**Background**

Home cooks who make fresh pasta want even sheets and clean strips without an electric appliance. We need a hand-cranked pasta machine that rolls dough into sheets and cuts them into tagliatelle or spaghetti. It stands at the edge of a worktop, held by a table clamp that we already stock and sell separately.

**Goals**

- Roll sheets at least 125 mm wide.
- Offer at least eight thickness settings. With stiff dough in it, the roller gap closes to 0.6 mm or less; at the other end it opens to 2 mm or more.
- Let the cook change the setting without tools, with no more than 25 N, and have it stay put.
- Cut strips 5.5 to 7.5 mm wide and strips 1.5 to 2.5 mm wide.
- Need no more than 40 N at the hand. Stiff dough takes 3 N m at the crank; cutting takes 2 N m.
- Let the cook make sheets alone, without the cutting parts in the way.

**Constraints**

- Volume: 50,000 a year.
- Rolling stiff dough spreads the rollers with up to 500 N.
- Stored without crank and clamp, it fits a shelf space 230 mm wide, 220 mm deep and 160 mm high.
- Mass without clamp: 2.5 kg at most.
- The clamp's arm enters a 14 mm hole on the crank side, centred 31.5 mm above the worktop.
- Home use every week for ten years, with no oiling by the owner.
- Cleaned dry with a brush, without tools. It is never washed.
- Surfaces that touch dough meet EU food-contact rules.
- Factory cost aim: 16 euros, assembled and packed.

# The design

## What the dough and the hand do to the machine

- **Rolling.** The crank brings 3 N m. Half of it, 1.5 N m, crosses to the second roller.
- **Spreading.** Of the 500 N, about 270 N reaches the crank-side bearings and 230 N the dial-side ones, which lie further out.
- **Cutting.** Of the 2 N m, 1 N m crosses between two cutters.
- **Hand.** 40 N acts about 196 mm from the machine's middle. Standing free, a 2 kg machine on feet that reach 85 mm would tip at 20 N × 85/111 = 15 N or less. The clamp is therefore part of the load path.

## Choosing the layout

| Question | Chosen | Alternative | Why it loses |
|---|---|---|---|
| Setting the gap | one eccentric shaft through the roller | a screw at each end | an M5 screw an eighth of a turn out makes a 0.1 mm wedge in a 0.6 mm sheet |
| Coupling the rollers | coarse gears, module 2.25 | module 1.5, 16 teeth | at 26.4 mm centres the 27 mm tips overlap by only 0.6 mm; contact ratio 0.25 |
| Cutting | one lift-off head with both cutter pairs | cutters built into the sheeter | they stay in the way when only sheets are wanted |
| Frame | pressed plates on tie rods | die-cast sides | lighter, but bearing seats need machining, against the cost aim |
| Rollers and cutters | aluminium | steel | about 195 cm³ × 5.15 g/cm³ adds 1.0 kg to a 2 kg machine |

## One shaft keeps the gap parallel

Both rollers are 24 mm in diameter and 140.5 mm long. The adjustable one is hollow and spins on a 12 mm shaft whose 8 mm ends lie 1.1 mm off its axis. Turning the shaft 80° either way moves the roller 2 × 1.1 × sin 80° = 2.17 mm, so the gap runs from 0.22 to 2.38 mm.

At the dial end both rollers run in a 2 mm steel bridge outside the gears. One press stroke pierces both bearing holes, so their spacing comes from the tool.

The dial has nine holes, 20° apart, that settle over a fixed pin. Dough tries to turn the shaft with at most 500 N × 1.1 mm = 550 N mm, or 39 N on the pin at 14 mm radius. The cook pulls the knob out 2.5 mm. The pin then leaves its hole but stays in an arc track whose ends stop the dial. The spring gives about 2.7 N/mm (1.2 mm wire, 13.3 mm mean diameter, three coils), so the pull ends at 20 to 22 N, depending on the wire's shear modulus.

## Gears that mesh while their axes move

The centres move from 24.2 to 26.4 mm. Eleven teeth with 30 mm tips still overlap by 3.6 mm at the widest setting. Undercut roots clear the mating tips at the narrowest. The contact ratio is 1.0 at the narrow end and 1.4 at best, but 0.98 at the wide end and about 0.9 with dough in the gap. On the first, thick pass one pair of teeth therefore lets go before the next takes over. That stays open: the widest gap must come down towards the 2 mm asked for, or the tooth form must change.

The weakest tooth section is 2.46 mm thick and 8 mm wide. Bending there is 6 × 129 N × 4.7 mm / (8 × 2.46²) = 75 MPa. The sintered grade is still to be chosen; its fatigue limit must lie above this with the root's notch and the jolts of the thick pass counted in.

## Getting dough off the rollers

A folded spring-steel scraper lies under each roller. It rocks on end tabs, and its tail bears on a spacer tube, which spreads the pressure along the edge. Bare steel would score the anodising, so a clipped-on acetal edge touches the roller. The scrapers are drawn with almost no preload, so the force along each edge is still to be set by test. The sheet drops onto the raised deck of the base.

## A cutting head that lifts off

The head's tongues slide into two brackets on the sheeter's slanted front edge. Each cutter has lands 0.2 mm narrower than its grooves: 6.3 in 6.5 mm, and 1.8 in 2.0 mm. The 18 mm cutters sit 16.5 mm apart, so the lands enter the opposite grooves by 1.5 mm and shear the sheet. Comb teeth in the grooves push the strips out.

## One crank, three sockets

The drive roller and one cutter of each pair carry the same 14 mm deep socket. Lugs pinched out of the 8 mm crank rod drive its slot. The grip's axis is 92 mm from the crank's axis at its near end and 84 mm at its far end, so 3 N m takes 33 to 36 N.

In the sheeter's socket the grip sweeps 2.5 mm below the feet. The machine must stand at the worktop's edge, where the clamp holds it anyway. The clamp's arm bears in a steel sleeve fixed to the side plate and doesn't touch the cover.

## Pieces, materials and processes

| Pieces | Material | Process and what it asks |
|---|---|---|
| Base, four covers | DC01 steel, 0.8 and 0.6 mm, painted | draw, trim, pierce; generous radii, holes after drawing |
| Side and end plates | S355 steel, 1.2 mm, chromed | draw a shallow rim, then pierce |
| Guards; foot plates; brackets | DC01; painted, zinc-plated, chromed | progressive die; one thickness per piece |
| Bridge | S355, 2 mm, zinc-plated | progressive die |
| Scrapers; combs | 301 spring strip; 304 | progressive die |
| Rollers, cutters | 6061-T6, anodised | turn; stock groove widths |
| Gears | sintered steel, soaked in food-grade oil | press, sinter, grind hubs and journals |
| Eccentric shaft | 11SMnPb30, nickel-plated | mill flats, then turn both ends on one offset axis |
| Sockets, posts, locking pin | C10C, plated | cold heading |
| Tie rods; clamp sleeve | S235, plated | cut and roll threads; turn and flare |
| Spacer tubes; dial spring | 304; 301 | saw; coil |
| Crank | stainless 430 | bend, pinch, peen; unplated, as forming comes last |
| Knob; cap | zinc; DC01, chromed | die-cast; draw |
| Bushes; scraper edges | acetal | mould; saw from extrusion |
| Grip; feet | polypropylene; NBR | injection mould; compression mould |

Bought parts are nine M5 nuts, four M4 clinch nuts, four M4 × 8 screws, four M3 × 6 countersunk screws, two 8 × 20 dowels and the dial washer.

## Building it from the dial side

1. Spot-weld the brackets to the side plates and plate them together. Fit clinch nuts, posts and clamp sleeve.
2. Press the crank socket into one roller and a bush into the other. Set the rollers against the dial-side plate and press their gears in through it. Add eccentric shaft and bridge.
3. Fit tie rods, 142 mm spacer tubes, guards and scrapers. Close with the crank-side plate and nuts.
4. Screw on base and feet, then fit covers and dial.
5. Build the head in the same way and slide it into its brackets.
6. Put the grip on the crank and peen the rod's end.

## Check against the brief

| Target | Verdict |
|---|---|
| Sheet 125 mm | met: 140.5 mm rollers |
| Eight settings | met: nine, in uneven steps of 0.13 to 0.38 mm |
| Gap 0.6 mm or less with dough | not shown yet: 0.22 + 0.23 play + about 0.05 bending = 0.5 mm nominal; the tolerances of rollers, shaft and holes must be summed against the 0.1 mm left |
| Gap 2 mm or more | met: 2.38 mm |
| Setting force 25 N | 20 to 22 N by sum; spring tolerance and knob friction must fit into the other 3 N, to be measured |
| Setting stays put under 500 N | to be tested; the pin takes 39 N |
| Strip widths 5.5 to 7.5 and 1.5 to 2.5 mm | met: 6.3 to 6.5 mm and 1.8 to 2.0 mm; at the cutters' ends up to 6.75 and 2.35 mm |
| Hand force 40 N | met: 36 N at the worst end of the grip |
| Sheets alone | met: the head lifts off |
| Shelf space 230 × 220 × 160 mm | met: 202 × 197 × 142 mm |
| Mass 2.5 kg | to be weighed; estimate 2.0 kg |
| Clamp hole | met: 14 mm at 31.5 mm |
| Ten years without oiling | to be tested |
| Dry cleaning | to be tested; scrapers and combs come out only with a plate |
| Food contact | to be tested; the base needs food-contact paint too, as the sheet lands on it |
| 16 euros | not costed; pressed frame, sintered gears and repeated sockets, posts, rods and tubes serve it |
| 50,000 a year | not worked out; press, turning and assembly times are needed |

Besides the gears' broken contact on the thick pass, three weak spots remain. The head has no latch: its weight seats it, and on the crank's upstroke the tongues should cock and hold after about 1 mm, which needs a test; if they slip, a latch must be added. The cutters run directly in the end plates, without bushes, to save parts; if the ten-year test wears the holes, bushes must go in. The cutters are also aluminium, fit for dough only.

design.py (build123d, millimetres) builds the pieces and their assembly, and ends with product, the parts list, where each made piece names the folder of its shop programs. Its other words: bodies: what moves as one, the first standing still; joins: how the copies of a body hold; joints: a tree, each at 0 in the pose drawn; stops: copies that meet at the end of a range; couples: gears, screws, belts and cables; followers: pushed along until they touch; springs: their two ends; order: each copy with the way it comes from, and how far; show: about six seconds of the product at work; comes_out: pulls right out; pushed: stays until it is moved on; bends: pressed aside as the other moves; yearly: how many are made in a year; spec: the ratings, loads, sizes and flows of such a product. Part 1 of 2:

FILE: design.py
"""Hand-crank pasta machine: a nine-step sheeter with a slip-on head for tagliatelle and spaghetti."""
from collections import namedtuple
from functools import partial
from math import acos, cos, degrees, radians, sin, tan

from build123d import *


SIDES = CRANK, DIAL = -1, 1  # the two sides, along x
UP = (Align.CENTER, Align.CENTER, Align.MIN)

# Frame: x is measured from the middle, or from a plate's inner face
INSIDE, PLATE_T, PLATE_BEND, RIM = 71, 1.2, 1.2, 6
OUTSIDE = INSIDE + PLATE_T
RUN, FLOAT, DRAFT = 0.15, 0.3, 0.55  # play of a journal, play at a roller's end, least draft
FLOOR, TOP, LEG_HALF, LEG_TAPER = 8.5, 124, 31, 4.5
SLANT_Y, SLANT = -30.5, 28  # the edge that the head slides down
FOOT_REACH, FOOT_HALF = 14, 27.5  # the flange that stands on the base
RIB_HALF, RIB_FOOT, RIB_ARCH, RIB_R, RIB_H = 15, 15.5, 48, 4.3, 1
CLAMP_Z, SLEEVE_D, SLEEVE_BORE, FLARE_T = 31.5, 18, 14, 0.6
SPIGOT_D, SLEEVE_L, SLEEVE_LAND, SLEEVE_MOUTH = 16, 15.5, 5, 15.5  # the sleeve behind the clamp hole
COVER_T, COVER_R, COVER_OUT, COVER_PLAY = 0.6, 3, 16.2, 0.1
LEG_OUT, STEP_LOW, STEP_HIGH, COVER_FOOT = 14, 61, 72, 11.5
POST_SCREW, DIMPLE_D, DIMPLE_DEEP, SCREW_SUNK = 3.2, 6.9, 1.65, 0.3  # the seat of an ISO 7046 M3 screw
DIMPLE_FLOOR = DIMPLE_D - 2 * DIMPLE_DEEP  # countersunk away after piercing, so that the head bears on the cone
POST_D, POST_TAIL, POST_L, POST_TAP, POST_DRILL = 6, 4, 14.7, 5, 6.5
POST_FLOOR = COVER_OUT - COVER_T - DIMPLE_DEEP
SIDE_POST, HEAD_POST = (-13.7, 87.5), (-78.2, 129)
ROD_D, ROD_WIRE, ROD_L, ROD_THREAD, TUBE_D, TUBE_WALL = 5, 4.5, 160, 12, 8, 1.2  # M5, rolled on wire of the pitch diameter

# Base
BASE_L, BASE_W, BASE_R, BASE_T, BASE_Z, BRIM, BASE_TAPER = 187, 133, 12, 0.8, 2.3, 4.5, 20
DECK_L, DECK_W, DECK_H, DECK_END, DECK_SIDE = 141, 64, 3, 40, 23
SCREW_X, SCREW_Y, SCREW_HOLE, CLINCH_HOLE = 78.7, 18, 4.5, 5.4  # M4 screws and clinch nuts
PAD_W, PAD_L, PAD_Y, PAD_H, PAD_TIGHT = 12, 14, 38, FLOOR - BASE_T, 0.4

# Sheeter
DIAL_Y, AXIS_Z, CENTRES, OFFSET = 5, 98, 25.3, 1.1  # the gap runs from 0.2 to 2.4, and the dough opens it by 0.2 of play
DRIVE_Y, NIP_Y = DIAL_Y + CENTRES, DIAL_Y + CENTRES / 2
ROLLER_D, ROLLER_BORE, SEAT_D = 24, 15, 16
BUSH_L, BUSH_FLANGE, FLANGE_T, BUSH_TIGHT = 7, 20, 1, 0.1
ROLLER_X = -INSIDE + FLANGE_T + 0.2
ROLLER_L = INSIDE - FLOAT - ROLLER_X
GEAR_X, GEAR_W, GEAR_STUB, HUB_L, HUB_TIGHT = OUTSIDE + 0.5, 8, 4, 12, 0.06
SEAT_L = INSIDE - FLOAT - (GEAR_X - HUB_L)  # the hub is pressed home
TIE_HALF, BRIDGE_X, BRIDGE_W, BRIDGE_R = 39, 82.5, 14, 5
SHAFT_D, JOURNAL_D, SHAFT_AF, STUB_L, STUD_D, STUD_L, RELIEF_D, RELIEF_W = 12, 8, 6, 4, 5, 7, 3.8, 1.5
SHAFT_X, FLATS_L, RUNOUT_R = -INSIDE + 2 * FLOAT, 13, 4  # the dial spring draws the shaft against the bridge
SHAFT_L = BRIDGE_X - 0.1 - SHAFT_X
DATUM_FROM, DATUM_TO, DATUM_DEEP = 16, 121, 0.6  # the flat that keys the shaft in the lathe, and holds its grease

# Dial: heights are measured from the knob's index face
KNOB_X = INSIDE + COVER_OUT
NECK_D, NECK_L, BAND_D, BAND_AT, KNOB_L, KNOB_WALL = 36, 7, 45, 14, 21, 2
MARK_Z, MARK_L, MARK_R, MARK_DEEP = AXIS_Z + 20, 3, 0.8, 0.3  # on the cover: what the ticks are read against
SETTINGS, STEP, INDEX_R, PULL = 9, 20, 14, 2.5
SWING = STEP * (SETTINGS - 1) / 2
TRACK_DEEP, INDEX_T, KNOB_HUB, WASHER_AT, WASHER_T = 1.8, 3.8, 11, 12.5, 1.2
PIN_D, COLLAR_D, COLLAR_T, RIVET_D, RIVET_T = 3.5, 6, 1.9, 5.2, 1
SPRING_D, SPRING_WIRE, SPRING_COILS, SPRING_FREE, SPRING_L = 14.5, 1.2, 3, 15.5, WASHER_AT - KNOB_WALL
CAP_D, CAP_T, CAP_BEND, CAP_FACE, CAP_SINK = 42.4, 0.4, 0.8, 35, 0.5
CAP_SKIRT, CAP_TIGHT, NOTCH_W, NOTCH_DEEP = 3, 0.1, 3, 3.8  # the cap is pressed in, and prised out at the notch
JOURNAL_L = KNOB_X + WASHER_AT - SHAFT_X - SHAFT_L

# Cutter head
HEAD_GAP, LIP_ROOM = 1.65, 1.95  # rim to rim, and the cover's set-back for the bracket's lip
EAR_AT, BRACKET_AT, BRACKET_L, TONGUE_OUT, EAR_OUT = -1.5, 1.5, 27.5, 7, 9  # down the slant, and outward
TONGUE_IN, LEAD_L, LEAD_W = 0.35, 3, 2  # a tongue's edge lies so far in the curl, with 0.1 of play; tongue and lip have a lead-in
LIP_OUT, TONGUE_END = HEAD_GAP + PLATE_T + COVER_PLAY + LIP_ROOM, BRACKET_AT + BRACKET_L
HEAD_TIES = [(-119.7, 112), (-40.9, 126.9)]
CUTTER_Z, CUTTER_CENTRES, WIDE_Y, NARROW_Y = 118.5, 16.5, -53.5, -90  # the rollers that take the crank
CUTTER_D, ROOT_D, CUTTER_L = 18, 12, 2 * (INSIDE - FLOAT)
WIDE, NARROW, SHEAR_PLAY, TOOTH_PLAY, TOOTH_L = 6.5, 2, 0.2, 0.4, 4.8  # groove widths
DOWEL_D, DOWEL_L, DOWEL_IN, PLUG_HOLE = 8, 20, 15, 7.98  # ISO 2338 8 m6 journals, pressed home on the drill's cone
PLUG_L, PLUG_DEEP, PLUG_DRILL = 13, DOWEL_IN - 0.7, DOWEL_IN - 0.2  # a socket's shank; the seat as reamed and as drilled
PINION_D, PINION_L, SHANK_L, SHANK_TIGHT = 10, FLOAT + PLATE_T + 0.1, 10, 0.04  # a cutter gear's journal and shank
SOCKET_D, SOCKET_L, SOCKET_BORE, SOCKET_DEEP, KEY_W, KEY_DEEP = 12, 16, 8.2, 14, 3.2, 7

# Crank
CRANK_D, CRANK_BEND, CRANK_LEAN = 8, 18, 25
STUB, ARM, ARM_ANGLE, HANDLE_ANGLE = 31, 69, 74, 81
LUG_T, LUG_L, LUG_SPAN, LUG_AT, DENT_AT = 3, 4, 12, 9.5, 1.6  # lugs, pinched out of the rod at the tip and at the grip
GRIP_L, GRIP_MOUTH, GRIP_END, GRIP_RIBS, GRIP_RIB_W, GRIP_RIB_H, RIBS_FROM, RIBS_TO = 69, 16.6, 19.6, 8, 2.6, 1.1, 23, 61
GRIP_HOLLOW, GRIP_RECESS, GRIP_HUB, GRIP_BEARING, GRIP_BORE, GRIP_FLOAT, FINS, FIN_W = 13.4, 4.5, 2, 54, 8.2, 0.3, 6, 2
PEEN_D, PEEN_T = 11, 1.2  # the rod's end, peened over the grip
HANDLE = GRIP_RECESS + GRIP_BEARING + GRIP_FLOAT + PEEN_T
HANDLE_CUT = HANDLE + PEEN_T * ((PEEN_D / CRANK_D) ** 2 - 1)

# Gears: module, teeth, pressure angle, tip and root diameter, tooth thickness, radius of the undercut
Teeth = namedtuple("Teeth", "module count pressure tip root thick undercut", defaults=[0])
ROLLER_TEETH = Teeth(2.25, 11, 20, 30, 17.9, 3.3, 1.8)  # contact ratio 1.0 at either end of the dial; the undercut clears the mate's tip
CUTTER_TEETH = Teeth(1.5, 11, 20, 19.5, 12.75, 2.15)

# Folded strips: thickness, inside radius, first heading, flats, the bends between them, end tabs (flat, place on it, width), their play
Strip = namedtuple("Strip", "t r heading flats bends tabs play", defaults=[(), 0.5])
STRIP_L, TAB_L, TAB_LEAD = 2 * INSIDE - 0.4, 2.4, 0.8
GUARD = Strip(0.6, 1.5, 26, (9.5, 26.5, 8), (-65, -51), ((1, 10, 4), (0, 4.5, 4)))
FRONT_GUARD = Strip(0.6, 1, 137, (6, 27, 4), (99, 70), ((1, 9, 4), (0, 2.5, 4)))
CENTRE_GUARD = Strip(0.6, 1, 55, (8.7, 6, 8.7), (-55, -55), ((0, 4, 4), (2, 4.7, 4)))
REAR_GUARD = Strip(0.8, 1, 24, (6, 11.8, 6), (-25, -89), ((1, 5, 4), (0, 2.5, 4)))  # folded down round its spacer tube
FRONT_SCRAPER = Strip(0.3, 2.3, 255, (16.2, 3, 37), (-60, -58), ((2, 3, 5),), 0.25)
REAR_SCRAPER = Strip(0.3, 2.3, 285, (10, 2, 35.7), (55, 54), ((2, 3, 5),), 0.15)
COMB = Strip(0.5, 0.6, 258, (5.9, 9), (-78,), ((1, 4.5, 7),), 0.15)  # its tabs sit snug in the slots' round ends
BRACKET = Strip(1.5, 0.75, 90, (12, TONGUE_OUT - TONGUE_IN - 0.75, 3.8), (-90, 180))
BRIDGE = Strip(2, 2, 0, (11, 4.3, 55, 4.3, 11), (90, -90, -90, 90))  # its legs clear the roller gear at the widest gap
FOOT_PLATE, FOOT_PLATE_W = Strip(2, 1.5, 0, (12, 2.2, 66, 2.2, 12), (40, -40, -40, 40)), 9
SCRAPE_AT, COMB_TIP = 40, (4.9, -3.9)  # degrees below the nip; from a cutter's axis
EDGE_T, EDGE_NOSE, EDGE_GRIP, EDGE_LAND, EDGE_TIGHT = 1.6, 3.5, 3, 0.2, 0.2  # the resin edge of a scraper, whose lips close on the strip
TAIL_FROM, TAIL_RELIEF = 15, 1.2  # the front scraper's tail is narrower, to pass the rivets of the cover posts
PIN_L = KNOB_X + INDEX_T - BRIDGE_X - BRIDGE.t


def polar(r, angle):
    return Vector(r * cos(radians(angle)), r * sin(radians(angle)))


def slant(down, out=0):
    """(y, z) of a point so far down the sheeter's slanted edge, and so far out from it."""
    return tuple(Vector(SLANT_Y, TOP) + polar(down, 270 - SLANT) + polar(out, 180 - SLANT))[:2]


def axial(x, y, z, way=1):
    """Puts a round piece with its own z along the rollers."""
    return Plane((x, y, z), x_dir=(0, 1, 0), z_dir=(way, 0, 0)).location


TURNED = Rot(0, 0, 180)
SIDE_TIES = [(NIP_Y - TIE_HALF, AXIS_Z), (NIP_Y + TIE_HALF, AXIS_Z)]
GUARDS_AT = [Pos(0, NIP_Y, 113.7) * turn * Pos(0, 11.8, 0) for turn in (TURNED, Rot())]
SCRAPE = polar(ROLLER_D / 2 + EDGE_LAND / 2 - 0.02, SCRAPE_AT)
FRONT_SCRAPER_AT = Pos(0, DIAL_Y + SCRAPE.X, AXIS_Z + OFFSET - SCRAPE.Y) * Pos(0, *polar(EDGE_NOSE, FRONT_SCRAPER.heading))
REAR_SCRAPER_AT = Pos(0, DRIVE_Y - SCRAPE.X, AXIS_Z - SCRAPE.Y) * Pos(0, *polar(EDGE_NOSE, REAR_SCRAPER.heading))
FRONT_GUARD_AT, CENTRE_GUARD_AT, REAR_GUARD_AT = Pos(0, -103.6, 131.3), Pos(0, -86.5, 129.5), Pos(0, -55, 129.3)
WIDE_COMBS_AT, NARROW_COMBS_AT = (
    [Pos(0, y, CUTTER_Z) * TURNED * Pos(0, *COMB_TIP), Pos(0, y - CUTTER_CENTRES, CUTTER_Z) * Pos(0, *COMB_TIP)] for y in (WIDE_Y, NARROW_Y))
SCRAPERS = [(FRONT_SCRAPER, FRONT_SCRAPER_AT), (REAR_SCRAPER, REAR_SCRAPER_AT)]
SIDE_STRIPS = [(GUARD, at) for at in GUARDS_AT] + SCRAPERS
HEAD_STRIPS = [(FRONT_GUARD, FRONT_GUARD_AT), (CENTRE_GUARD, CENTRE_GUARD_AT), (REAR_GUARD, REAR_GUARD_AT)] + [
    (COMB, at) for at in WIDE_COMBS_AT + NARROW_COMBS_AT]


# ---- Folded strips

def flats(strip):
    """A plane at the start of each flat of a strip: x along the strip's length, y along the flat."""
    at, heading, planes = Vector(), strip.heading, []
    for flat, bend in zip(strip.flats, (*strip.bends, 0)):
        planes.append(Plane(Pos(0, at.X, at.Y) * Rot(heading, 0, 0)))
        chord = 2 * (strip.r + strip.t / 2) * sin(radians(abs(bend) / 2))
        at += polar(flat, heading) + polar(chord, heading + bend / 2)
        heading += bend
    return planes


def folded(strip, length=STRIP_L):
    with BuildPart() as part:
        with BuildSketch(Plane.YZ):
            with BuildLine():
                run = PolarLine((0, 0), strip.flats[0], strip.heading)
                for bend, flat in zip(strip.bends, strip.flats[1:]):
                    arc = JernArc(run @ 1, run % 1, strip.r + strip.t / 2, bend)
                    run = Line(arc @ 1, arc @ 1 + (arc % 1) * flat)
            trace(line_width=strip.t)
        extrude(amount=length / 2, both=True)
        for index, along, width in strip.tabs:
            with BuildSketch(flats(strip)[index].location * Pos(0, along)) as tab:
                Rectangle(length + 2 * TAB_L, width)
                chamfer(tab.vertices(), TAB_LEAD)
            extrude(amount=strip.t / 2, both=True)
    return part.part


def middle(strip):
    """The middle of a strip's middle flat."""
    index = len(strip.flats) // 2
    return flats(strip)[index].location * Pos(0, strip.flats[index] / 2)


def slots(strips):
    """The two end centres (y, z) of the slot for each tab."""
    return [[tuple((at * flats(strip)[index].location * Pos(0, along + end * (width + strip.play - PLATE_T) / 2)).position)[1:] for end in (-1, 1)]
            for strip, at in strips for index, along, width in strip.tabs]


def make_guard():
    return folded(GUARD)


def make_front_guard():
    return folded(FRONT_GUARD)


def make_centre_guard():
    return folded(CENTRE_GUARD)


def make_rear_guard():
    return folded(REAR_GUARD)


def make_front_scraper():
    """A scraper rocks on its tabs. Its tail bears all along a spacer tube, so that its edge presses evenly on the roller."""
    with BuildPart() as scraper:
        add(folded(FRONT_SCRAPER))
        with Locations([flats(FRONT_SCRAPER)[-1].location * Pos(side * STRIP_L / 2, TAIL_FROM) for side in SIDES]):
            Box(2 * TAIL_RELIEF, FRONT_SCRAPER.flats[-1], 1, align=(Align.CENTER, Align.MIN, Align.CENTER), mode=Mode.SUBTRACT)
    return scraper.part


def make_rear_scraper():
    return folded(REAR_SCRAPER)


def edge_section():
    slot = FRONT_SCRAPER.t / 2
    half = [(-EDGE_NOSE, EDGE_LAND / 2), (-0.5, EDGE_T / 2), (EDGE_GRIP, EDGE_T / 2), (EDGE_GRIP, slot - EDGE_TIGHT / 2), (0, slot)]
    return [(y, -z) for y, z in half] + half[::-1]


def make_scraper_edge():
    """Clipped onto a scraper, it keeps the steel off the anodised roller; the dough pushes it on."""
    with BuildPart() as edge:
        with BuildSketch(Plane.YZ):
            Polygon(*edge_section(), align=None)
        extrude(amount=STRIP_L / 2, both=True)
    return edge.part


def make_bracket():
    """Wraps the slanted rim of a side plate; the tongue of the head slides down into its curled lip."""
    with BuildPart() as bracket:
        add(folded(BRACKET, BRACKET_L))
        with BuildSketch(flats(BRACKET)[-1].location * Pos(0, BRACKET.flats[-1])):
            with Locations([(side * BRACKET_L / 2, 0) for side in SIDES]):
                Polygon((-LEAD_L, 0), (0, -LEAD_W), (LEAD_L, 0), align=None)
        extrude(amount=BRACKET.t / 2, both=True, mode=Mode.SUBTRACT)
    return bracket.part


def grooves(width):
    """Groove centres of a cutter. They lie a quarter pitch off the middle, so that a reversed cutter meshes."""
    pitch = 2 * width - SHEAR_PLAY
    half = int(CUTTER_L / pitch / 2)
    return [(k + 0.25) * pitch for k in range(-half, half + 1)]


def make_comb(width):
    with BuildPart() as comb:
        add(folded(COMB))
        with BuildSketch(flats(COMB)[0]):
            Rectangle(STRIP_L, 2 * TOOTH_L)
            with Locations([(-x, 0) for x in grooves(width)]):
                Rectangle(width - TOOTH_PLAY, 2 * TOOTH_L, mode=Mode.SUBTRACT)
        extrude(amount=COMB.t, both=True, mode=Mode.SUBTRACT)
    return comb.part


BRIDGE_HOLES = [(DIAL_Y + INDEX_R - NIP_Y, PIN_D + 0.1)] + [
    hole for way in (-1, 1) for hole in ((way * TIE_HALF, ROD_D + 0.3), (way * CENTRES / 2, JOURNAL_D + RUN))]


def make_bridge():
    """Spans the gears. Both rollers run in its top, so two holes of one stroke set the gap, and the dough's force stays out of its legs."""
    with BuildPart() as bridge:
        add(middle(BRIDGE).inverse() * folded(BRIDGE, BRIDGE_W))
        ends = bridge.edges().filter_by(Axis.Z).group_by(Axis.Y)
        fillet(ends[0] + ends[-1], BRIDGE_R)
        for y, d in BRIDGE_HOLES:
            with Locations((0, y)):
                Hole(d / 2)
    return bridge.part


def make_foot_plate():
    with BuildPart() as plate:
        add(middle(FOOT_PLATE).inverse() * folded(FOOT_PLATE, FOOT_PLATE_W))
        with Locations((0, -SCREW_Y), (0, SCREW_Y)):
            Hole(SCREW_HOLE / 2)
    return plate.part


# ---- Pressings. A form is the solid under a pressing's outer skin, or so far (inset) beneath it.

def outline(corners, inset):
    with BuildSketch() as shape:
        with BuildLine():
            FilletPolyline([corner[:2] for corner in corners], radius=[corner[2] for corner in corners], close=True)
        make_face()
        if inset:
            offset(amount=-inset)
    return shape.sketch


def leg(z):
    return LEG_HALF - (z - FLOOR) * tan(radians(LEG_TAPER))


def side_corners(floor=FLOOR, r=3):
    """(y, z, radius) round a side plate."""
    return [(-leg(floor), floor, r), (leg(floor), floor, r), (leg(70), 70, 13), (54, 74, 5), (64.5, 86, 5), (64.5, 105, 5), (41.5, TOP, 5),
            (*slant(0), 5), (*slant(34), 5), (-leg(79), 79, 24)]


def head_corners(back=0):
    """(y, z, radius) round an end plate of the head."""
    return [(-126.5, 103.3, 5), (*slant(32.5, HEAD_GAP + back), 5), (*slant(-6.5, HEAD_GAP + back), 5), (-54, 142, 8), (-112.5, 138.3, 5), (-131.8, 110.5, 5)]


def handed(part, side):
    return part if side == DIAL else mirror(part, Plane.YZ)


def plate_form(corners, inset):
    with BuildPart() as form:
        with BuildSketch(Plane.YZ.offset(inset)):
            add(outline(corners, inset))
        extrude(amount=FOOT_REACH + 2)
        fillet(form.edges().group_by(Axis.X)[0], PLATE_BEND + PLATE_T - inset)
    return form.part


def rib(inset):
    """The arched stiffening rib round the clamp hole."""
    with BuildPart() as bead:
        with BuildLine(Plane.YZ.offset(RIB_R - RIB_H)) as path:
            Line((-RIB_HALF, RIB_FOOT), (-RIB_HALF, RIB_ARCH))
            ThreePointArc((-RIB_HALF, RIB_ARCH), (0, RIB_ARCH + RIB_HALF), (RIB_HALF, RIB_ARCH))
            Line((RIB_HALF, RIB_ARCH), (RIB_HALF, RIB_FOOT))
        ends = [(RIB_R - RIB_H, y, RIB_FOOT) for y in (-RIB_HALF, RIB_HALF)]
        with BuildSketch(Plane(ends[0])):
            Circle(RIB_R - inset)
        sweep(path=path.line)
        with Locations(ends):
            Sphere(RIB_R - inset, arc_size2=0, align=(Align.CENTER, Align.CENTER, Align.MAX))
    return bead.part


def side_plate_form(inset):
    return plate_form(side_corners(), inset) + rib(inset)


def end_plate_form(inset):
    return plate_form(head_corners(), inset)


def side_plate_holes(side):
    """(y, z, diameter)"""
    shared = [(*SIDE_POST, POST_TAIL + 0.1)] + [(*at, ROD_D + 0.1) for at in SIDE_TIES]
    if side == DIAL:
        return shared + [(DIAL_Y, AXIS_Z, SEAT_D + 2 * OFFSET + 0.6), (DRIVE_Y, AXIS_Z, SEAT_D + 0.6)]
    return shared + [(DIAL_Y, AXIS_Z, JOURNAL_D + RUN), (DRIVE_Y, AXIS_Z, SEAT_D), (0, CLAMP_Z, SPIGOT_D + 0.1)]


def end_plate_holes(side):
    driver, follower = (SOCKET_D, DOWEL_D) if side == CRANK else (PINION_D, PINION_D)
    return [(*HEAD_POST, POST_TAIL + 0.1)] + [(*at, ROD_D + 0.1) for at in HEAD_TIES] + [
        hole for y in (WIDE_Y, NARROW_Y) for hole in ((y, CUTTER_Z, driver + RUN), (y - CUTTER_CENTRES, CUTTER_Z, follower + RUN))]


def piercing(holes, strips=()):
    with BuildSketch() as punches:
        for y, z, d in holes:
            with Locations((y, z)):
                Circle(d / 2)
        for start, end in slots(strips):
            SlotCenterPoint((Vector(start) + Vector(end)) / 2, end, PLATE_T)
    return punches.sketch


def make_side_plate(side):
    with BuildPart() as plate:
        add(side_plate_form(0))
        add(side_plate_form(PLATE_T), mode=Mode.SUBTRACT)
        with BuildSketch():  # trimmed to the rim, and the foot at its lower end
            Rectangle(2 * RIM, 2 * TOP)
            RectangleRounded(2 * FOOT_REACH, 2 * FOOT_HALF, 3)
        extrude(amount=TOP + 1, mode=Mode.INTERSECT)
        with Locations((RIM + FOOT_REACH / 2, 0, COVER_FOOT)):
            Box(FOOT_REACH, 2 * TOP, TOP, align=UP, mode=Mode.SUBTRACT)
        with BuildSketch(Plane.YZ):
            add(piercing(side_plate_holes(side), SIDE_STRIPS))
        extrude(amount=2 * PLATE_T, both=True, mode=Mode.SUBTRACT)
        with Locations([(SCREW_X - INSIDE, y, FLOOR) for y in (-SCREW_Y, SCREW_Y)]):
            Hole(CLINCH_HOLE / 2, 2 * PLATE_T)
    return handed(plate.part, side)

def slant_plane(down, out=0, x=0, side=DIAL):
    """On the slanted edge: x along it, y outward to that side, z toward the head."""
    return Plane((x, *slant(down, out)), x_dir=(0, *tuple(polar(side, 270 - SLANT))[:2]), z_dir=(0, *tuple(polar(1, 180 - SLANT))[:2]))


def tongue_notch():
    """(down the slant, outward): lets the bracket's lip in at the lower corner, and tapers the tongue."""
    root, past = PLATE_T + PLATE_BEND - 0.3, TONGUE_END + 6
    return [(TONGUE_END - LEAD_L, TONGUE_OUT), (TONGUE_END, TONGUE_OUT - LEAD_W), (TONGUE_END, root), (past, root), (past, TONGUE_OUT)]


def make_end_plate(side):
    with BuildPart() as plate:
        add(end_plate_form(0))
        add(end_plate_form(PLATE_T), mode=Mode.SUBTRACT)
        with BuildPart(mode=Mode.INTERSECT):  # the rim, drawn out at the back to a tongue and its stop ear
            Box(2 * RIM, 3 * TOP, 3 * TOP)
            with BuildSketch(slant_plane(EAR_AT)):
                Rectangle(TONGUE_END - EAR_AT, TONGUE_OUT, align=Align.MIN)
                Rectangle(BRACKET_AT - 0.08 - EAR_AT, EAR_OUT, align=Align.MIN)
            extrude(amount=LIP_OUT)
        with BuildSketch(slant_plane(0)):
            Polygon(*tongue_notch(), align=None)
        extrude(amount=LIP_OUT, mode=Mode.SUBTRACT)
        with BuildSketch(Plane.YZ):
            add(piercing(end_plate_holes(side), HEAD_STRIPS))
        extrude(amount=2 * PLATE_T, both=True, mode=Mode.SUBTRACT)
    return handed(plate.part, side)


def dimple(at, inset):
    """The countersunk seat of a cover screw; it nests in the mouth of the post."""
    deep, r = DIMPLE_DEEP, DIMPLE_D / 2 + inset * tan(radians(22.5))
    with BuildPart() as seat:
        with Locations(axial(COVER_OUT - inset - deep, *at)):
            Cone(r - deep, r, deep, align=UP)
    return seat.part


def dial_mark(inset):
    r = MARK_R + inset
    with BuildPart() as mark:
        with BuildSketch(Plane.XZ):
            SlotOverall(MARK_L + 2 * inset, 2 * r, rotation=90)
            split(bisect_by=Plane.YZ)
        revolve(axis=Axis.Z)
    return Pos(COVER_OUT + MARK_R - MARK_DEEP, DIAL_Y, MARK_Z) * mark.part


def side_cover_form(side, inset):
    with BuildPart() as form:
        with BuildSketch(Plane.YZ):
            add(outline(side_corners(0, 6), PLATE_T + COVER_PLAY + inset))
        extrude(amount=COVER_OUT + 1)
        with BuildSketch(Plane.XZ) as step:  # the leg is shallower than the gear case
            Polygon((-5, -5), (LEG_OUT, -5), (LEG_OUT, STEP_LOW), (COVER_OUT, STEP_HIGH), (COVER_OUT, TOP + 5), (-5, TOP + 5), align=None)
            fillet(step.vertices().sort_by(Axis.Y)[2:4], 15)
            if inset:
                offset(amount=-inset)
        extrude(amount=TOP, both=True, mode=Mode.INTERSECT)
        walls = form.faces().filter_by(lambda face: abs(face.normal_at().X) < 0.01)
        fillet(walls.edges().filter_by(lambda edge: edge.bounding_box().min.X > RIM), COVER_R - inset)
        add(dimple(SIDE_POST, inset), mode=Mode.SUBTRACT)
        if side == DIAL:
            add(dial_mark(inset), mode=Mode.SUBTRACT)
    return form.part


def head_cover_form(inset):
    with BuildPart() as form:
        with BuildSketch(Plane.YZ):
            add(outline(head_corners(LIP_ROOM), PLATE_T + COVER_PLAY + inset))
        extrude(amount=COVER_OUT - inset)
        fillet(form.edges().group_by(Axis.X)[-1], COVER_R - inset)
        add(dimple(HEAD_POST, inset), mode=Mode.SUBTRACT)
    return form.part


def side_cover_holes(side):
    if side == DIAL:
        return [(*SIDE_POST, POST_SCREW), (DIAL_Y, AXIS_Z, JOURNAL_D + 1.2), (DIAL_Y + INDEX_R, AXIS_Z, PIN_D + 1.2)]
    return [(*SIDE_POST, POST_SCREW), (DRIVE_Y, AXIS_Z, SOCKET_D + 1.5), (0, CLAMP_Z, SLEEVE_D + 0.3)]


def head_cover_holes(side):
    return [(*HEAD_POST, POST_SCREW)] + [(y, CUTTER_Z, SOCKET_D + 1.5) for y in (WIDE_Y, NARROW_Y) if side == CRANK]


def cover(form, holes):
    """The first hole is the screw's."""
    with BuildPart() as shell:
        add(form(0))
        add(form(COVER_T), mode=Mode.SUBTRACT)
        split(bisect_by=Plane.YZ.offset(PLATE_T + PLATE_BEND))
        with BuildSketch(Plane.YZ):
            add(piercing(holes))
        extrude(amount=COVER_OUT, mode=Mode.SUBTRACT)
        y, z, d = holes[0]
        with Locations(axial(COVER_OUT - DIMPLE_DEEP, y, z)):
            CounterSinkHole(d / 2, DIMPLE_FLOOR / 2, COVER_T, counter_sink_angle=90)
    return shell.part


def make_side_cover(side):
    with BuildPart() as shell:
        add(cover(partial(side_cover_form, side), side_cover_holes(side)))
        split(bisect_by=Plane.XY.offset(COVER_FOOT))
    return handed(shell.part, side)


def make_head_cover(side):
    return handed(cover(head_cover_form, head_cover_holes(side)), side)


def base_form(inset):
    def shrink(slope):
        return 2 * inset * tan(radians(slope / 2))

    with BuildPart() as form:
        with BuildSketch(Plane.XY.offset(BASE_Z - inset)):
            Rectangle(BASE_L + 20, BASE_W + 20)
        extrude(amount=-5)
        with BuildSketch(Plane.XY.offset(BASE_Z - inset)):
            less = 2 * BRIM + shrink(90 - BASE_TAPER)
            RectangleRounded(BASE_L - less, BASE_W - less, BASE_R - BRIM + 1 - shrink(90 - BASE_TAPER) / 2)
        extrude(amount=FLOOR - BASE_Z, taper=BASE_TAPER)
        fillet(form.edges().group_by(Axis.Z)[-1], 2.6 - inset)
        fillet(form.faces().filter_by(Plane.XY).sort_by(Axis.Z)[1].inner_wires()[0].edges(), 1.6 + inset)
        for rise, r in ((0, 5), (DECK_H, 4)):
            with BuildSketch(Plane.XY.offset(FLOOR + rise - inset)):
                RectangleRounded(DECK_L - shrink(DECK_END) - 2 * rise / tan(radians(DECK_END)), DECK_W - shrink(DECK_SIDE) - 2 * rise / tan(radians(DECK_SIDE)), r)
        loft()
        fillet(form.edges().group_by(Axis.Z)[-1], 2.4 - inset)
    return form.part


BASE_SCREWS = [(x, y) for x in (-SCREW_X, SCREW_X) for y in (-SCREW_Y, SCREW_Y)]


def make_base():
    with BuildPart() as base:
        add(base_form(0))
        add(base_form(BASE_T), mode=Mode.SUBTRACT)
        with BuildSketch():
            RectangleRounded(BASE_L, BASE_W, BASE_R)
            with Locations(BASE_SCREWS):
                Circle(SCREW_HOLE / 2, mode=Mode.SUBTRACT)
        extrude(amount=FLOOR + DECK_H, mode=Mode.INTERSECT)
    return base.part


def cap_form(inset):
    with BuildPart() as form:
        with BuildSketch(Plane.XZ) as section:
            r, top, face = CAP_D / 2 - inset, CAP_T - inset, CAP_FACE / 2
            Polygon((0, -2 * CAP_SKIRT), (r, -2 * CAP_SKIRT), (r, top), (face + 1.5, top), (face, top - CAP_SINK), (0, top - CAP_SINK), align=None)
            fillet(section.vertices().group_by(Axis.X)[-1].sort_by(Axis.Y)[-1], CAP_BEND + CAP_T - inset)
        revolve(axis=Axis.Z)
    return form.part


def make_cap():
    with BuildPart() as cap:
        add(cap_form(0))
        add(cap_form(CAP_T), mode=Mode.SUBTRACT)
        split(bisect_by=Plane.XY.offset(-CAP_SKIRT))
    return cap.part


# ---- Rollers, gears and shafts

def plug_hole():
    """The reamed seat of a journal or socket, down from z = 0."""
    r = PLUG_HOLE / 2
    with BuildPart() as hole:
        with BuildSketch(Plane.XZ):
            Polygon((0, 0), (0, -PLUG_DRILL - (r - 0.1) * tan(radians(20))), (r - 0.1, -PLUG_DRILL), (r - 0.1, -PLUG_DEEP), (r, -PLUG_DEEP), (r, -0.5), (r + 0.5, 0), align=None)
        revolve(axis=Axis.Z)
    return hole.part


def make_drive_roller():
    with BuildPart() as roller:
        Cylinder(ROLLER_D / 2, ROLLER_L, align=UP)
        with Locations((0, 0, ROLLER_L)):
            Hole(SEAT_D / 2, SEAT_L)
        chamfer(roller.edges().group_by(Axis.Z)[0] + roller.edges().group_by(Axis.Z)[-1], 0.3)
        add(Rot(180, 0, 0) * plug_hole(), mode=Mode.SUBTRACT)
    return roller.part


def make_adjustable_roller():
    with BuildPart() as roller:
        Cylinder(ROLLER_D / 2, ROLLER_L, align=UP)
        Hole(ROLLER_BORE / 2)
        with Locations((0, 0, 0), (0, 0, ROLLER_L)):
            Cylinder(SEAT_D / 2, 2 * SEAT_L, mode=Mode.SUBTRACT)
        chamfer(roller.edges().group_by(Axis.Z)[0] + roller.edges().group_by(Axis.Z)[-1], 0.3)
    return roller.part


def make_cutter(width):
    """The square edges of the lands shear the dough; the last groove is open to the end."""
    with BuildPart() as cutter:
        with BuildSketch(Plane.XZ):
            Rectangle(CUTTER_D / 2, CUTTER_L, align=(Align.MIN, Align.CENTER))
            with Locations([(CUTTER_D / 2, z) for z in (*grooves(width), CUTTER_L / 2)]):
                Rectangle(CUTTER_D - ROOT_D, width, mode=Mode.SUBTRACT)
        revolve(axis=Axis.Z)
        with Locations(Pos(0, 0, CUTTER_L / 2), Rot(180, 0, 0) * Pos(0, 0, CUTTER_L / 2)):
            add(plug_hole(), mode=Mode.SUBTRACT)
    return cutter.part


def gear_outline(teeth):
    """Involute flanks; below the base circle they are undercut, or else radial."""
    pitch_r = teeth.module * teeth.count / 2
    base_r = pitch_r * cos(radians(teeth.pressure))

    def half(r):
        involute = [tan(a) - a for a in (acos(base_r / pitch_r), acos(base_r / r))]
        return degrees(teeth.thick / 2 / pitch_r + involute[0] - involute[1])

    radii = [base_r + (teeth.tip / 2 - base_r) * (k / 5) ** 2 for k in range(6)]
    with BuildSketch() as tooth:
        with BuildLine():
            for way in (-1, 1):
                Line((0, 0), polar(base_r, way * half(base_r)))
                Spline([polar(r, way * half(r)) for r in radii])
            ThreePointArc([polar(radii[-1], way * half(radii[-1])) for way in (-1, 0, 1)])
        make_face()
    with BuildSketch() as gear:
        Circle(teeth.root / 2 + teeth.undercut)
        with PolarLocations(0, teeth.count):
            add(tooth.sketch)
        if teeth.undercut:
            with PolarLocations(teeth.root / 2 + teeth.undercut, teeth.count, start_angle=180 / teeth.count):
                Circle(teeth.undercut, mode=Mode.SUBTRACT)
        else:
            fillet(gear.vertices().filter_by(lambda v: Vector(v).length < teeth.root / 2 + 0.01), 0.3 * teeth.module)
    return gear.sketch


def hubbed_gear(stock):
    """Its hub is pressed into a roller. stock: what is left for grinding."""
    with BuildPart() as gear:
        extrude(gear_outline(ROLLER_TEETH), amount=GEAR_W, dir=(0, 0, 1))
        with Locations((0, 0, -HUB_L)):
            Cylinder((SEAT_D + HUB_TIGHT + stock) / 2, HUB_L, align=UP)
        chamfer(gear.edges().sort_by(Axis.Z)[0], 0.4)
    return gear.part


def make_roller_gear(stock=0):
    """Its bore is the adjustable roller's bearing on the eccentric shaft."""
    with BuildPart() as gear:
        add(hubbed_gear(stock))
        Hole((SHAFT_D + RUN) / 2)
    return gear.part


def make_drive_gear(stock=0):
    """Its stub is the drive roller's journal in the bridge."""
    with BuildPart() as gear:
        add(hubbed_gear(stock))
        Cylinder((JOURNAL_D + stock) / 2, GEAR_W + GEAR_STUB, align=UP)
    return gear.part


def make_cutter_gear(stock=0):
    """Gear, journal and shank in one; it is pressed into a cutter until the journal's shoulder meets it."""
    with BuildPart() as gear:
        with Locations((0, 0, -SHANK_L)):
            Cylinder((PLUG_HOLE + SHANK_TIGHT + stock) / 2, SHANK_L, align=UP)
        chamfer(gear.edges().sort_by(Axis.Z)[0], 0.4)
        Cylinder((PINION_D + stock) / 2, PINION_L, align=UP)
        extrude(Pos(0, 0, PINION_L) * gear_outline(CUTTER_TEETH), amount=GEAR_W, dir=(0, 0, 1))
    return gear.part


def make_socket():
    """Journal and crank socket in one; its slot takes the crank's lugs."""
    with BuildPart() as socket:
        Cylinder(SOCKET_D / 2, SOCKET_L, align=UP)
        with Locations((0, 0, -PLUG_L)):
            Cylinder(DOWEL_D / 2, PLUG_L, align=UP)  # knurled
        chamfer(socket.edges().sort_by(Axis.Z)[0], 0.6)
        fillet(socket.edges().filter_by_position(Axis.Z, 0, 0).sort_by(SortBy.LENGTH)[0], 0.4)
        with Locations((0, 0, SOCKET_L)):
            Hole(SOCKET_BORE / 2, SOCKET_DEEP)
            Box(SOCKET_D, KEY_W, 2 * KEY_DEEP, mode=Mode.SUBTRACT)
    return socket.part


def make_eccentric_shaft():
    """The adjustable roller spins on its offset body, so turning it sets the gap."""
    with BuildPart() as shaft:
        end = SHAFT_L + JOURNAL_L
        with BuildSketch(Plane.XZ):
            r, stud, relief = JOURNAL_D / 2, STUD_D / 2, RELIEF_D / 2
            Polygon((0, -STUB_L), (r - 0.5, -STUB_L), (r, 0.5 - STUB_L), (r, end), (relief, end), (relief, end + RELIEF_W), (stud, end + RELIEF_W),
                    (stud, end + STUD_L - 0.5), (stud - 0.5, end + STUD_L), (0, end + STUD_L), align=None)
        revolve(axis=Axis.Z)
        with Locations((0, OFFSET)):
            Cylinder(SHAFT_D / 2, SHAFT_L, align=UP)
        with BuildSketch(Plane.XZ):  # two flats for the knob, running out in the cutter's radius
            with Locations([(x * (SHAFT_AF / 2 + RUNOUT_R), end) for x in (-1, 1)]):
                SlotCenterToCenter(2 * FLATS_L, 2 * RUNOUT_R, rotation=90)
        extrude(amount=JOURNAL_D, both=True, mode=Mode.SUBTRACT)
        with BuildSketch(Plane.XZ.offset(SHAFT_D / 2 - OFFSET - DATUM_DEEP)):
            SlotCenterPoint((0, (DATUM_FROM + DATUM_TO) / 2), (0, DATUM_TO), 2 * RUNOUT_R)
        extrude(amount=DATUM_DEEP, mode=Mode.SUBTRACT)
    return shaft.part


def make_bush():
    """Its flange lies between a roller and the side plate, so it cannot work out."""
    with BuildPart() as bush:
        with BuildSketch(Plane.XZ):
            r, bore, lean = (SEAT_D + BUSH_TIGHT) / 2, (SHAFT_D + RUN) / 2, BUSH_L * tan(radians(DRAFT))
            Polygon((bore + lean, 0), (BUSH_FLANGE / 2, 0), (BUSH_FLANGE / 2, FLANGE_T), (r, FLANGE_T), (r - lean, BUSH_L - 0.4), (r - 0.4, BUSH_L), (bore, BUSH_L), align=None)
        revolve(axis=Axis.Z)
    return bush.part


# ---- Dial

def make_knob(bored=True):
    """Die-cast. The locking pin rides in an arc track, whose ends stop the dial, and drops into one of nine holes."""
    neck, band, settings = NECK_D / 2, BAND_D / 2, dict(count=SETTINGS, angular_range=2 * SWING, endpoint=True)
    with BuildPart() as knob:
        with BuildSketch(Plane.XZ) as section:
            with BuildLine():
                FilletPolyline((0, 0), (neck, 0), (neck + 0.3, NECK_L + 2), (band, BAND_AT), (band - 0.15, KNOB_L), (band - KNOB_WALL, KNOB_L),
                               (band - KNOB_WALL - 0.3, BAND_AT + 0.8), (neck + 0.3 - KNOB_WALL, NECK_L + 2.8), (neck - KNOB_WALL, INDEX_T),
                               (INDEX_R - 3, INDEX_T), (INDEX_R - 4, KNOB_WALL), (KNOB_HUB / 2 + 0.2, KNOB_WALL), (KNOB_HUB / 2 - 0.1, WASHER_AT - PULL), (0, WASHER_AT - PULL),
                               radius=[0.8, 8, 1, 0.6, 0, 1, 8, 0.4, 0.5, 0.5, 0.4, 0])
                Line((0, WASHER_AT - PULL), (0, 0))
            make_face()
        revolve(axis=Axis.Z)
        if bored:
            with Locations((0, 0, KNOB_L)):
                Hole((CAP_D - CAP_TIGHT) / 2, CAP_SKIRT)
        with BuildSketch(Plane.XY.offset(KNOB_L - NOTCH_DEEP)):
            with Locations((0, -band)):
                Rectangle(NOTCH_W, 3 * KNOB_WALL)
        extrude(amount=NOTCH_DEEP, taper=-3, mode=Mode.SUBTRACT)
        with BuildSketch():
            Circle((JOURNAL_D + RUN) / 2)
            Rectangle(SHAFT_AF + RUN, 2 * JOURNAL_D, mode=Mode.INTERSECT)
        extrude(amount=WASHER_AT, taper=-DRAFT, mode=Mode.SUBTRACT)
        with BuildSketch():
            with BuildLine(mode=Mode.PRIVATE) as track:
                CenterArc((0, 0), INDEX_R, -SWING, 2 * SWING)
            SlotArc(track.line.edge(), PIN_D + 0.3)
        extrude(amount=TRACK_DEEP, mode=Mode.SUBTRACT)
        with PolarLocations(INDEX_R, start_angle=-SWING, **settings):
            Hole((PIN_D + 0.2) / 2, INDEX_T + 0.3)
        with BuildSketch(Plane.XY.offset(NECK_L - 2)):  # a tick for each setting
            with PolarLocations(neck + 0.1, start_angle=90 - SWING, **settings):
                Rectangle(0.6, 0.5)
        extrude(amount=-6, taper=-2, mode=Mode.SUBTRACT)
    return knob.part


def make_locking_pin(riveted=True):
    with BuildPart() as pin:
        tail = BRIDGE.t + (RIVET_T if riveted else RIVET_T * (RIVET_D / PIN_D) ** 2)
        with Locations((0, 0, -tail)):
            Cylinder(PIN_D / 2, tail + PIN_L, align=UP)
            if riveted:
                Cylinder(RIVET_D / 2, RIVET_T, align=UP)
        Cylinder(COLLAR_D / 2, COLLAR_T, align=UP)
        chamfer(pin.edges().sort_by(Axis.Z)[-1], 0.3)
    return pin.part


def tube(d, bore, length):
    with BuildPart() as part:
        Cylinder(d / 2, length, align=UP)
        Hole(bore / 2)
    return part.part


def make_dial_spring():
    return tube(SPRING_D, SPRING_D - 2 * SPRING_WIRE, SPRING_L)


# ---- Frame parts

def make_spacer_tube():
    return tube(TUBE_D, TUBE_D - 2 * TUBE_WALL, 2 * INSIDE)


def make_tie_rod():
    with BuildPart() as rod:
        Cylinder(ROD_WIRE / 2, ROD_L)
        with Locations([(0, 0, side * (ROD_L - ROD_THREAD) / 2) for side in SIDES]):
            Cylinder(ROD_D / 2, ROD_THREAD)
        chamfer(rod.edges().group_by(Axis.Z)[0] + rod.edges().group_by(Axis.Z)[-1], 0.5)
    return rod.part


def make_cover_post(riveted=True):
    """Riveted into a plate and tapped M3; its countersunk mouth backs the cover's dimple."""
    with BuildPart() as post:
        tail = RIVET_T if riveted else RIVET_T * (POST_D / POST_TAIL) ** 2
        with Locations((0, 0, -tail)):
            Cylinder((POST_D if riveted else POST_TAIL) / 2, tail, align=UP)
        Cylinder(POST_TAIL / 2, PLATE_T, align=UP)
        with Locations((0, 0, PLATE_T)):
            Cylinder(POST_D / 2, POST_L - PLATE_T, align=UP)
        add(axial(0, 0, 0).inverse() * dimple((0, 0), COVER_T), mode=Mode.SUBTRACT)
        with Locations((0, 0, POST_FLOOR)):
            Hole(1.5, POST_TAP)
            Hole(1.25, POST_DRILL)
    return post.part


def make_clamp_sleeve(flared=True):
    """Flared over the side plate. The arm of a table clamp bears on the land next to the plate, not on the cover."""
    with BuildPart() as sleeve:
        tail = FLARE_T if flared else FLARE_T * (SLEEVE_D**2 - SLEEVE_BORE**2) / (SPIGOT_D**2 - SLEEVE_BORE**2)
        with Locations((0, 0, -tail)):
            Cylinder((SLEEVE_D if flared else SPIGOT_D) / 2, tail, align=UP)
        Cylinder(SPIGOT_D / 2, PLATE_T, align=UP)
        with Locations((0, 0, PLATE_T)):
            Cylinder(SLEEVE_D / 2, SLEEVE_L - PLATE_T, align=UP)
        with Locations((0, 0, SLEEVE_L)):
            CounterBoreHole(SLEEVE_BORE / 2, SLEEVE_MOUTH / 2, SLEEVE_L - SLEEVE_LAND)
        if flared:
            fillet(sleeve.edges().group_by(Axis.Z)[0], 0.4)
    return sleeve.part


def make_foot():
    """A treaded pad that is pushed onto the end of a foot plate."""
    tongue = middle(FOOT_PLATE).position
    with BuildPart() as foot:
        with Locations((0, PAD_L / 2)):
            Box(PAD_W, PAD_L, PAD_H, align=UP)
        fillet(foot.edges().filter_by(Axis.Z).group_by(Axis.Y)[-1], 2)
        with Locations((0, 0, PAD_H - FOOT_PLATE.t / 2 - tongue.Z)):
            Box(FOOT_PLATE_W - PAD_TIGHT, 2 * (tongue.Y - PAD_Y + 0.2), FOOT_PLATE.t - PAD_TIGHT, mode=Mode.SUBTRACT)
        with GridLocations(3, 0, 3, 1):
            Box(1, 2 * PAD_L, 1.2, mode=Mode.SUBTRACT)
    return foot.part

# ---- Crank: it plugs into the socket of the drive roller or of either pair of cutters

def crank_path(handle=HANDLE):
    with BuildLine(Plane.XZ) as path:
        run = Line((0, 0), (0, STUB))
        for bend, flat in ((-ARM_ANGLE, ARM), (HANDLE_ANGLE, handle)):
            arc = JernArc(run @ 1, run % 1, CRANK_BEND, bend)
            run = Line(arc @ 1, arc @ 1 + (arc % 1) * flat)
    return path.wire()


def grip_seat():
    """Where the last straight of the crank begins."""
    return Plane(crank_path() @ 1, x_dir=(0, 1, 0), z_dir=crank_path() % 1).location * Pos(0, 0, -HANDLE)


def make_crank(formed=True):
    """One pair of lugs drives the socket; the other stops the grip, over which the end is peened."""
    with BuildPart() as crank:
        with BuildSketch():
            Circle(CRANK_D / 2)
        sweep(path=crank_path(HANDLE if formed else HANDLE_CUT))
        chamfer(crank.faces().filter_by(GeomType.PLANE).edges(), 0.5)
        if not formed:
            return crank.part
        for place in (Pos(0, 0, LUG_AT), grip_seat() * Pos(0, 0, GRIP_RECESS - GRIP_FLOAT - LUG_L / 2)):
            with Locations(place):
                with GridLocations(0, 2 * DENT_AT + CRANK_D, 1, 2):
                    Box(LUG_SPAN, CRANK_D, LUG_L, mode=Mode.SUBTRACT)
            with BuildSketch(place * Rot(0, 90, 0)):
                RectangleRounded(LUG_L, LUG_SPAN, 1)
            extrude(amount=LUG_T / 2, both=True)
        with Locations(grip_seat() * Pos(0, 0, HANDLE - PEEN_T)):
            Cylinder(PEEN_D / 2, PEEN_T, align=UP)
    return crank.part


def grip_r(z):
    return (GRIP_MOUTH + (GRIP_END - GRIP_MOUTH) * z / RIBS_TO) / 2


def grip_bore():
    """Narrowest in the middle, where the mould's two pins meet."""
    with BuildPart() as bore:
        with BuildSketch(Plane.XY.offset(GRIP_RECESS + GRIP_BEARING / 2)):
            Circle(GRIP_BORE / 2)
        extrude(amount=GRIP_BEARING / 2, both=True, taper=-DRAFT)
    return bore.part


def make_grip():
    """Hollow; it spins on a hub and on fins that run the length of the hand."""
    with BuildPart() as grip:
        with BuildSketch(Plane.XZ) as section:
            recess, inner = GRIP_HOLLOW / 2, GRIP_RECESS + GRIP_HUB
            Polygon((recess + 0.1, 0), (grip_r(0), 0), (grip_r(RIBS_TO), RIBS_TO), (grip_r(RIBS_TO) - 0.2, GRIP_L), (recess + 0.8, GRIP_L), (recess, inner),
                    (0, inner), (0, GRIP_RECESS), (recess, GRIP_RECESS), align=None)
            fillet(section.vertices().group_by(Axis.Y)[-1].sort_by(Axis.X)[-1], 1.8)
            fillet(section.vertices().group_by(Axis.Y)[0].sort_by(Axis.X)[-1], 0.6)
            fillet(section.vertices().filter_by_position(Axis.X, recess, recess), 0.3)
        revolve(axis=Axis.Z)
        with BuildSketch(Plane.XY.offset(inner)):
            Rectangle(2 * grip_r(0) - 0.5, FIN_W)
        fins = extrude(amount=GRIP_BEARING - GRIP_HUB, taper=DRAFT, mode=Mode.PRIVATE)
        with PolarLocations(0, FINS // 2):
            add(fins)
        add(grip_bore(), mode=Mode.SUBTRACT)
        for z, wide in ((RIBS_FROM, GRIP_RIB_W - 0.8), (RIBS_TO, GRIP_RIB_W)):
            with BuildSketch(Plane.XY.offset(z)):
                with Locations((grip_r(z), 0)):
                    Rectangle(2 * GRIP_RIB_H, wide)
        ridge = loft(mode=Mode.PRIVATE)
        with PolarLocations(0, GRIP_RIBS):
            add(ridge)
    return grip.part


# ---- Bought parts

def make_nut():
    """Without its chamfers"""
    with BuildPart() as nut:
        with BuildSketch():
            RegularPolygon(4, 6, major_radius=False)
            Circle(ROD_D / 2, mode=Mode.SUBTRACT)
        extrude(amount=4.7)
    return nut.part


def make_clinch_nut():
    with BuildPart() as nut:
        Cylinder(3.95, 2, align=UP)
        Cylinder(CLINCH_HOLE / 2, 1.8)
        Hole(2)
    return nut.part


def make_dowel(d, length):
    with BuildPart() as pin:
        Cylinder(d / 2, length, align=UP)
        chamfer(pin.edges().filter_by(GeomType.CIRCLE), d / 10)
    return pin.part


def make_screw(d, length, head):
    """A cross-recess screw; head: its profile (r, z) from the shank outward and up."""
    with BuildPart() as screw:
        with BuildSketch(Plane.XZ):
            Polygon((0, -length), (d / 2, -length), *head, (0, head[-1][1]), align=None)
        revolve(axis=Axis.Z)
        with BuildSketch(Plane.XY.offset(head[-1][1])):
            Rectangle(d, d / 5)
            Rectangle(d / 5, d)
        extrude(amount=-d / 3, mode=Mode.SUBTRACT)
    return screw.part


CRANK_TURN = Rot(0, 0, -90 - CRANK_LEAN)
CRANK_AT = axial(-CUTTER_L / 2 - SOCKET_L + SOCKET_DEEP, WIDE_Y, CUTTER_Z, CRANK) * CRANK_TURN
GRIP_AT = CRANK_AT * grip_seat()
CUTTERS = [(WIDE_Y, 1), (WIDE_Y - CUTTER_CENTRES, -1), (NARROW_Y, 1), (NARROW_Y - CUTTER_CENTRES, -1)]  # y, and the way it is turned
DIAL_AT = axial(KNOB_X, DIAL_Y, AXIS_Z)
POSTS = [(side, at) for at in (SIDE_POST, HEAD_POST) for side in SIDES]

if __name__ == "__main__":
    guard, bracket, foot_plate, foot, bush = make_guard(), make_bracket(), make_foot_plate(), make_foot(), make_bush()
    spacer, tie_rod, socket, edge, cutter_gear = make_spacer_tube(), make_tie_rod(), make_socket(), make_scraper_edge(), make_cutter_gear()
    wide_cutter, narrow_cutter, wide_comb, narrow_comb = make_cutter(WIDE), make_cutter(NARROW), make_comb(WIDE), make_comb(NARROW)
    nut, clinch_nut, post, journal = make_nut(), make_clinch_nut(), make_cover_post(), make_dowel(DOWEL_D, DOWEL_L)
    base_screw = make_screw(4, 8, [(2, 0), (4, 0), (4, 1.4), (2.45, 3.1)])
    cover_screw = make_screw(3, 6, [(1.5, -1.65), (2.75, -0.4), (2.75, 0)])
    assembly = Compound(children=[
        Location() * make_base(),  # Base-1
        *[Pos(side * SCREW_X, 0, PAD_H - FOOT_PLATE.t / 2) * foot_plate for side in SIDES],  # Foot plate
        *[Pos(side * SCREW_X, 0, 0) * turn * Pos(0, PAD_Y, 0) * foot for side in SIDES for turn in (TURNED, Rot())],  # Foot
        *[Location((*at, PAD_H - FOOT_PLATE.t), (180, 0, 0)) * base_screw for at in BASE_SCREWS],  # Base screw
        *[Pos(*at, FLOOR + PLATE_T) * clinch_nut for at in BASE_SCREWS],  # Clinch nut
        Pos(-INSIDE, 0, 0) * make_side_plate(CRANK),  # Crank side plate-1
        Pos(INSIDE, 0, 0) * make_side_plate(DIAL),  # Dial side plate-1
        Pos(-INSIDE, 0, 0) * make_side_cover(CRANK),  # Crank side cover-1
        Pos(INSIDE, 0, 0) * make_side_cover(DIAL),  # Dial side cover-1
        axial(-INSIDE, 0, CLAMP_Z, CRANK) * make_clamp_sleeve(),  # Clamp sleeve-1
        *[slant_plane(BRACKET_AT + BRACKET_L / 2, -BRACKET.flats[0] - BRACKET.r, side * (INSIDE - BRACKET.t / 2), side).location * bracket for side in SIDES],  # Bracket
        *[axial(side * INSIDE, *at, side) * post for side, at in POSTS],  # Cover post
        *[axial(side * (KNOB_X - SCREW_SUNK), *at, side) * cover_screw for side, at in POSTS],  # Cover screw
        *[axial(-INSIDE, *at) * spacer for at in SIDE_TIES + HEAD_TIES],  # Spacer tube
        *[axial(0, *at) * tie_rod for at in SIDE_TIES + HEAD_TIES],  # Tie rod
        *[axial(-OUTSIDE, *at, CRANK) * nut for at in SIDE_TIES + HEAD_TIES],  # Nut
        *[axial(OUTSIDE + BRIDGE.t, *at) * nut for at in SIDE_TIES],  # Nut
        *[axial(OUTSIDE, *at) * nut for at in HEAD_TIES],  # Nut
        *[at * guard for at in GUARDS_AT],  # Guard
        FRONT_SCRAPER_AT * make_front_scraper(),  # Front scraper-1
        REAR_SCRAPER_AT * make_rear_scraper(),  # Rear scraper-1
        *[at * flats(strip)[0].location * edge for strip, at in SCRAPERS],  # Scraper edge
        axial(ROLLER_X, DRIVE_Y, AXIS_Z) * make_drive_roller(),  # Drive roller-1
        axial(ROLLER_X, DIAL_Y, AXIS_Z + OFFSET) * make_adjustable_roller(),  # Adjustable roller-1
        axial(ROLLER_X, DRIVE_Y, AXIS_Z, CRANK) * socket,  # Socket-1
        axial(-INSIDE + FLANGE_T, DRIVE_Y, AXIS_Z, CRANK) * bush,  # Bush-1
        axial(ROLLER_X - FLANGE_T, DIAL_Y, AXIS_Z + OFFSET) * bush,  # Bush-2
        axial(GEAR_X, DRIVE_Y, AXIS_Z) * make_drive_gear(),  # Drive gear-1
        axial(GEAR_X, DIAL_Y, AXIS_Z + OFFSET) * Rot(0, 0, -degrees(2 * OFFSET / CENTRES)) * make_roller_gear(),  # Roller gear-1
        axial(SHAFT_X, DIAL_Y, AXIS_Z) * make_eccentric_shaft(),  # Eccentric shaft-1
        Location((BRIDGE_X + BRIDGE.t / 2, NIP_Y, AXIS_Z), (0, 90, 0)) * make_bridge(),  # Bridge-1
        axial(BRIDGE_X + BRIDGE.t, DIAL_Y + INDEX_R, AXIS_Z) * make_locking_pin(),  # Locking pin-1
        DIAL_AT * make_knob(),  # Knob-1
        DIAL_AT * Pos(0, 0, KNOB_WALL) * make_dial_spring(),  # Dial spring-1
        DIAL_AT * Pos(0, 0, WASHER_AT) * tube(15, 5.3, WASHER_T),  # Dial washer-1
        DIAL_AT * Pos(0, 0, WASHER_AT + WASHER_T) * nut,  # Nut-9
        DIAL_AT * Pos(0, 0, KNOB_L) * make_cap(),  # Cap-1
        Pos(-INSIDE, 0, 0) * make_end_plate(CRANK),  # Crank end plate-1
        Pos(INSIDE, 0, 0) * make_end_plate(DIAL),  # Gear end plate-1
        Pos(-INSIDE, 0, 0) * make_head_cover(CRANK),  # Crank head cover-1
        Pos(INSIDE, 0, 0) * make_head_cover(DIAL),  # Gear head cover-1
        FRONT_GUARD_AT * make_front_guard(),  # Front guard-1
        CENTRE_GUARD_AT * make_centre_guard(),  # Centre guard-1
        REAR_GUARD_AT * make_rear_guard(),  # Rear guard-1
        *[axial(0, y, CUTTER_Z, way) * wide_cutter for y, way in CUTTERS[:2]],  # Wide cutter
        *[axial(0, y, CUTTER_Z, way) * narrow_cutter for y, way in CUTTERS[2:]],  # Narrow cutter
        *[at * wide_comb for at in WIDE_COMBS_AT],  # Wide comb
        *[at * narrow_comb for at in NARROW_COMBS_AT],  # Narrow comb
        axial(-CUTTER_L / 2, WIDE_Y, CUTTER_Z, CRANK) * CRANK_TURN * Rot(0, 0, 90) * socket,  # Socket-2
        axial(-CUTTER_L / 2, NARROW_Y, CUTTER_Z, CRANK) * socket,  # Socket-3
        *[axial(DOWEL_IN - CUTTER_L / 2, y, CUTTER_Z, CRANK) * journal for y, _ in CUTTERS[1::2]],  # Journal
        *[axial(CUTTER_L / 2, y, CUTTER_Z) * cutter_gear for y, _ in CUTTERS],  # Cutter gear
        CRANK_AT * make_crank(),  # Crank-1
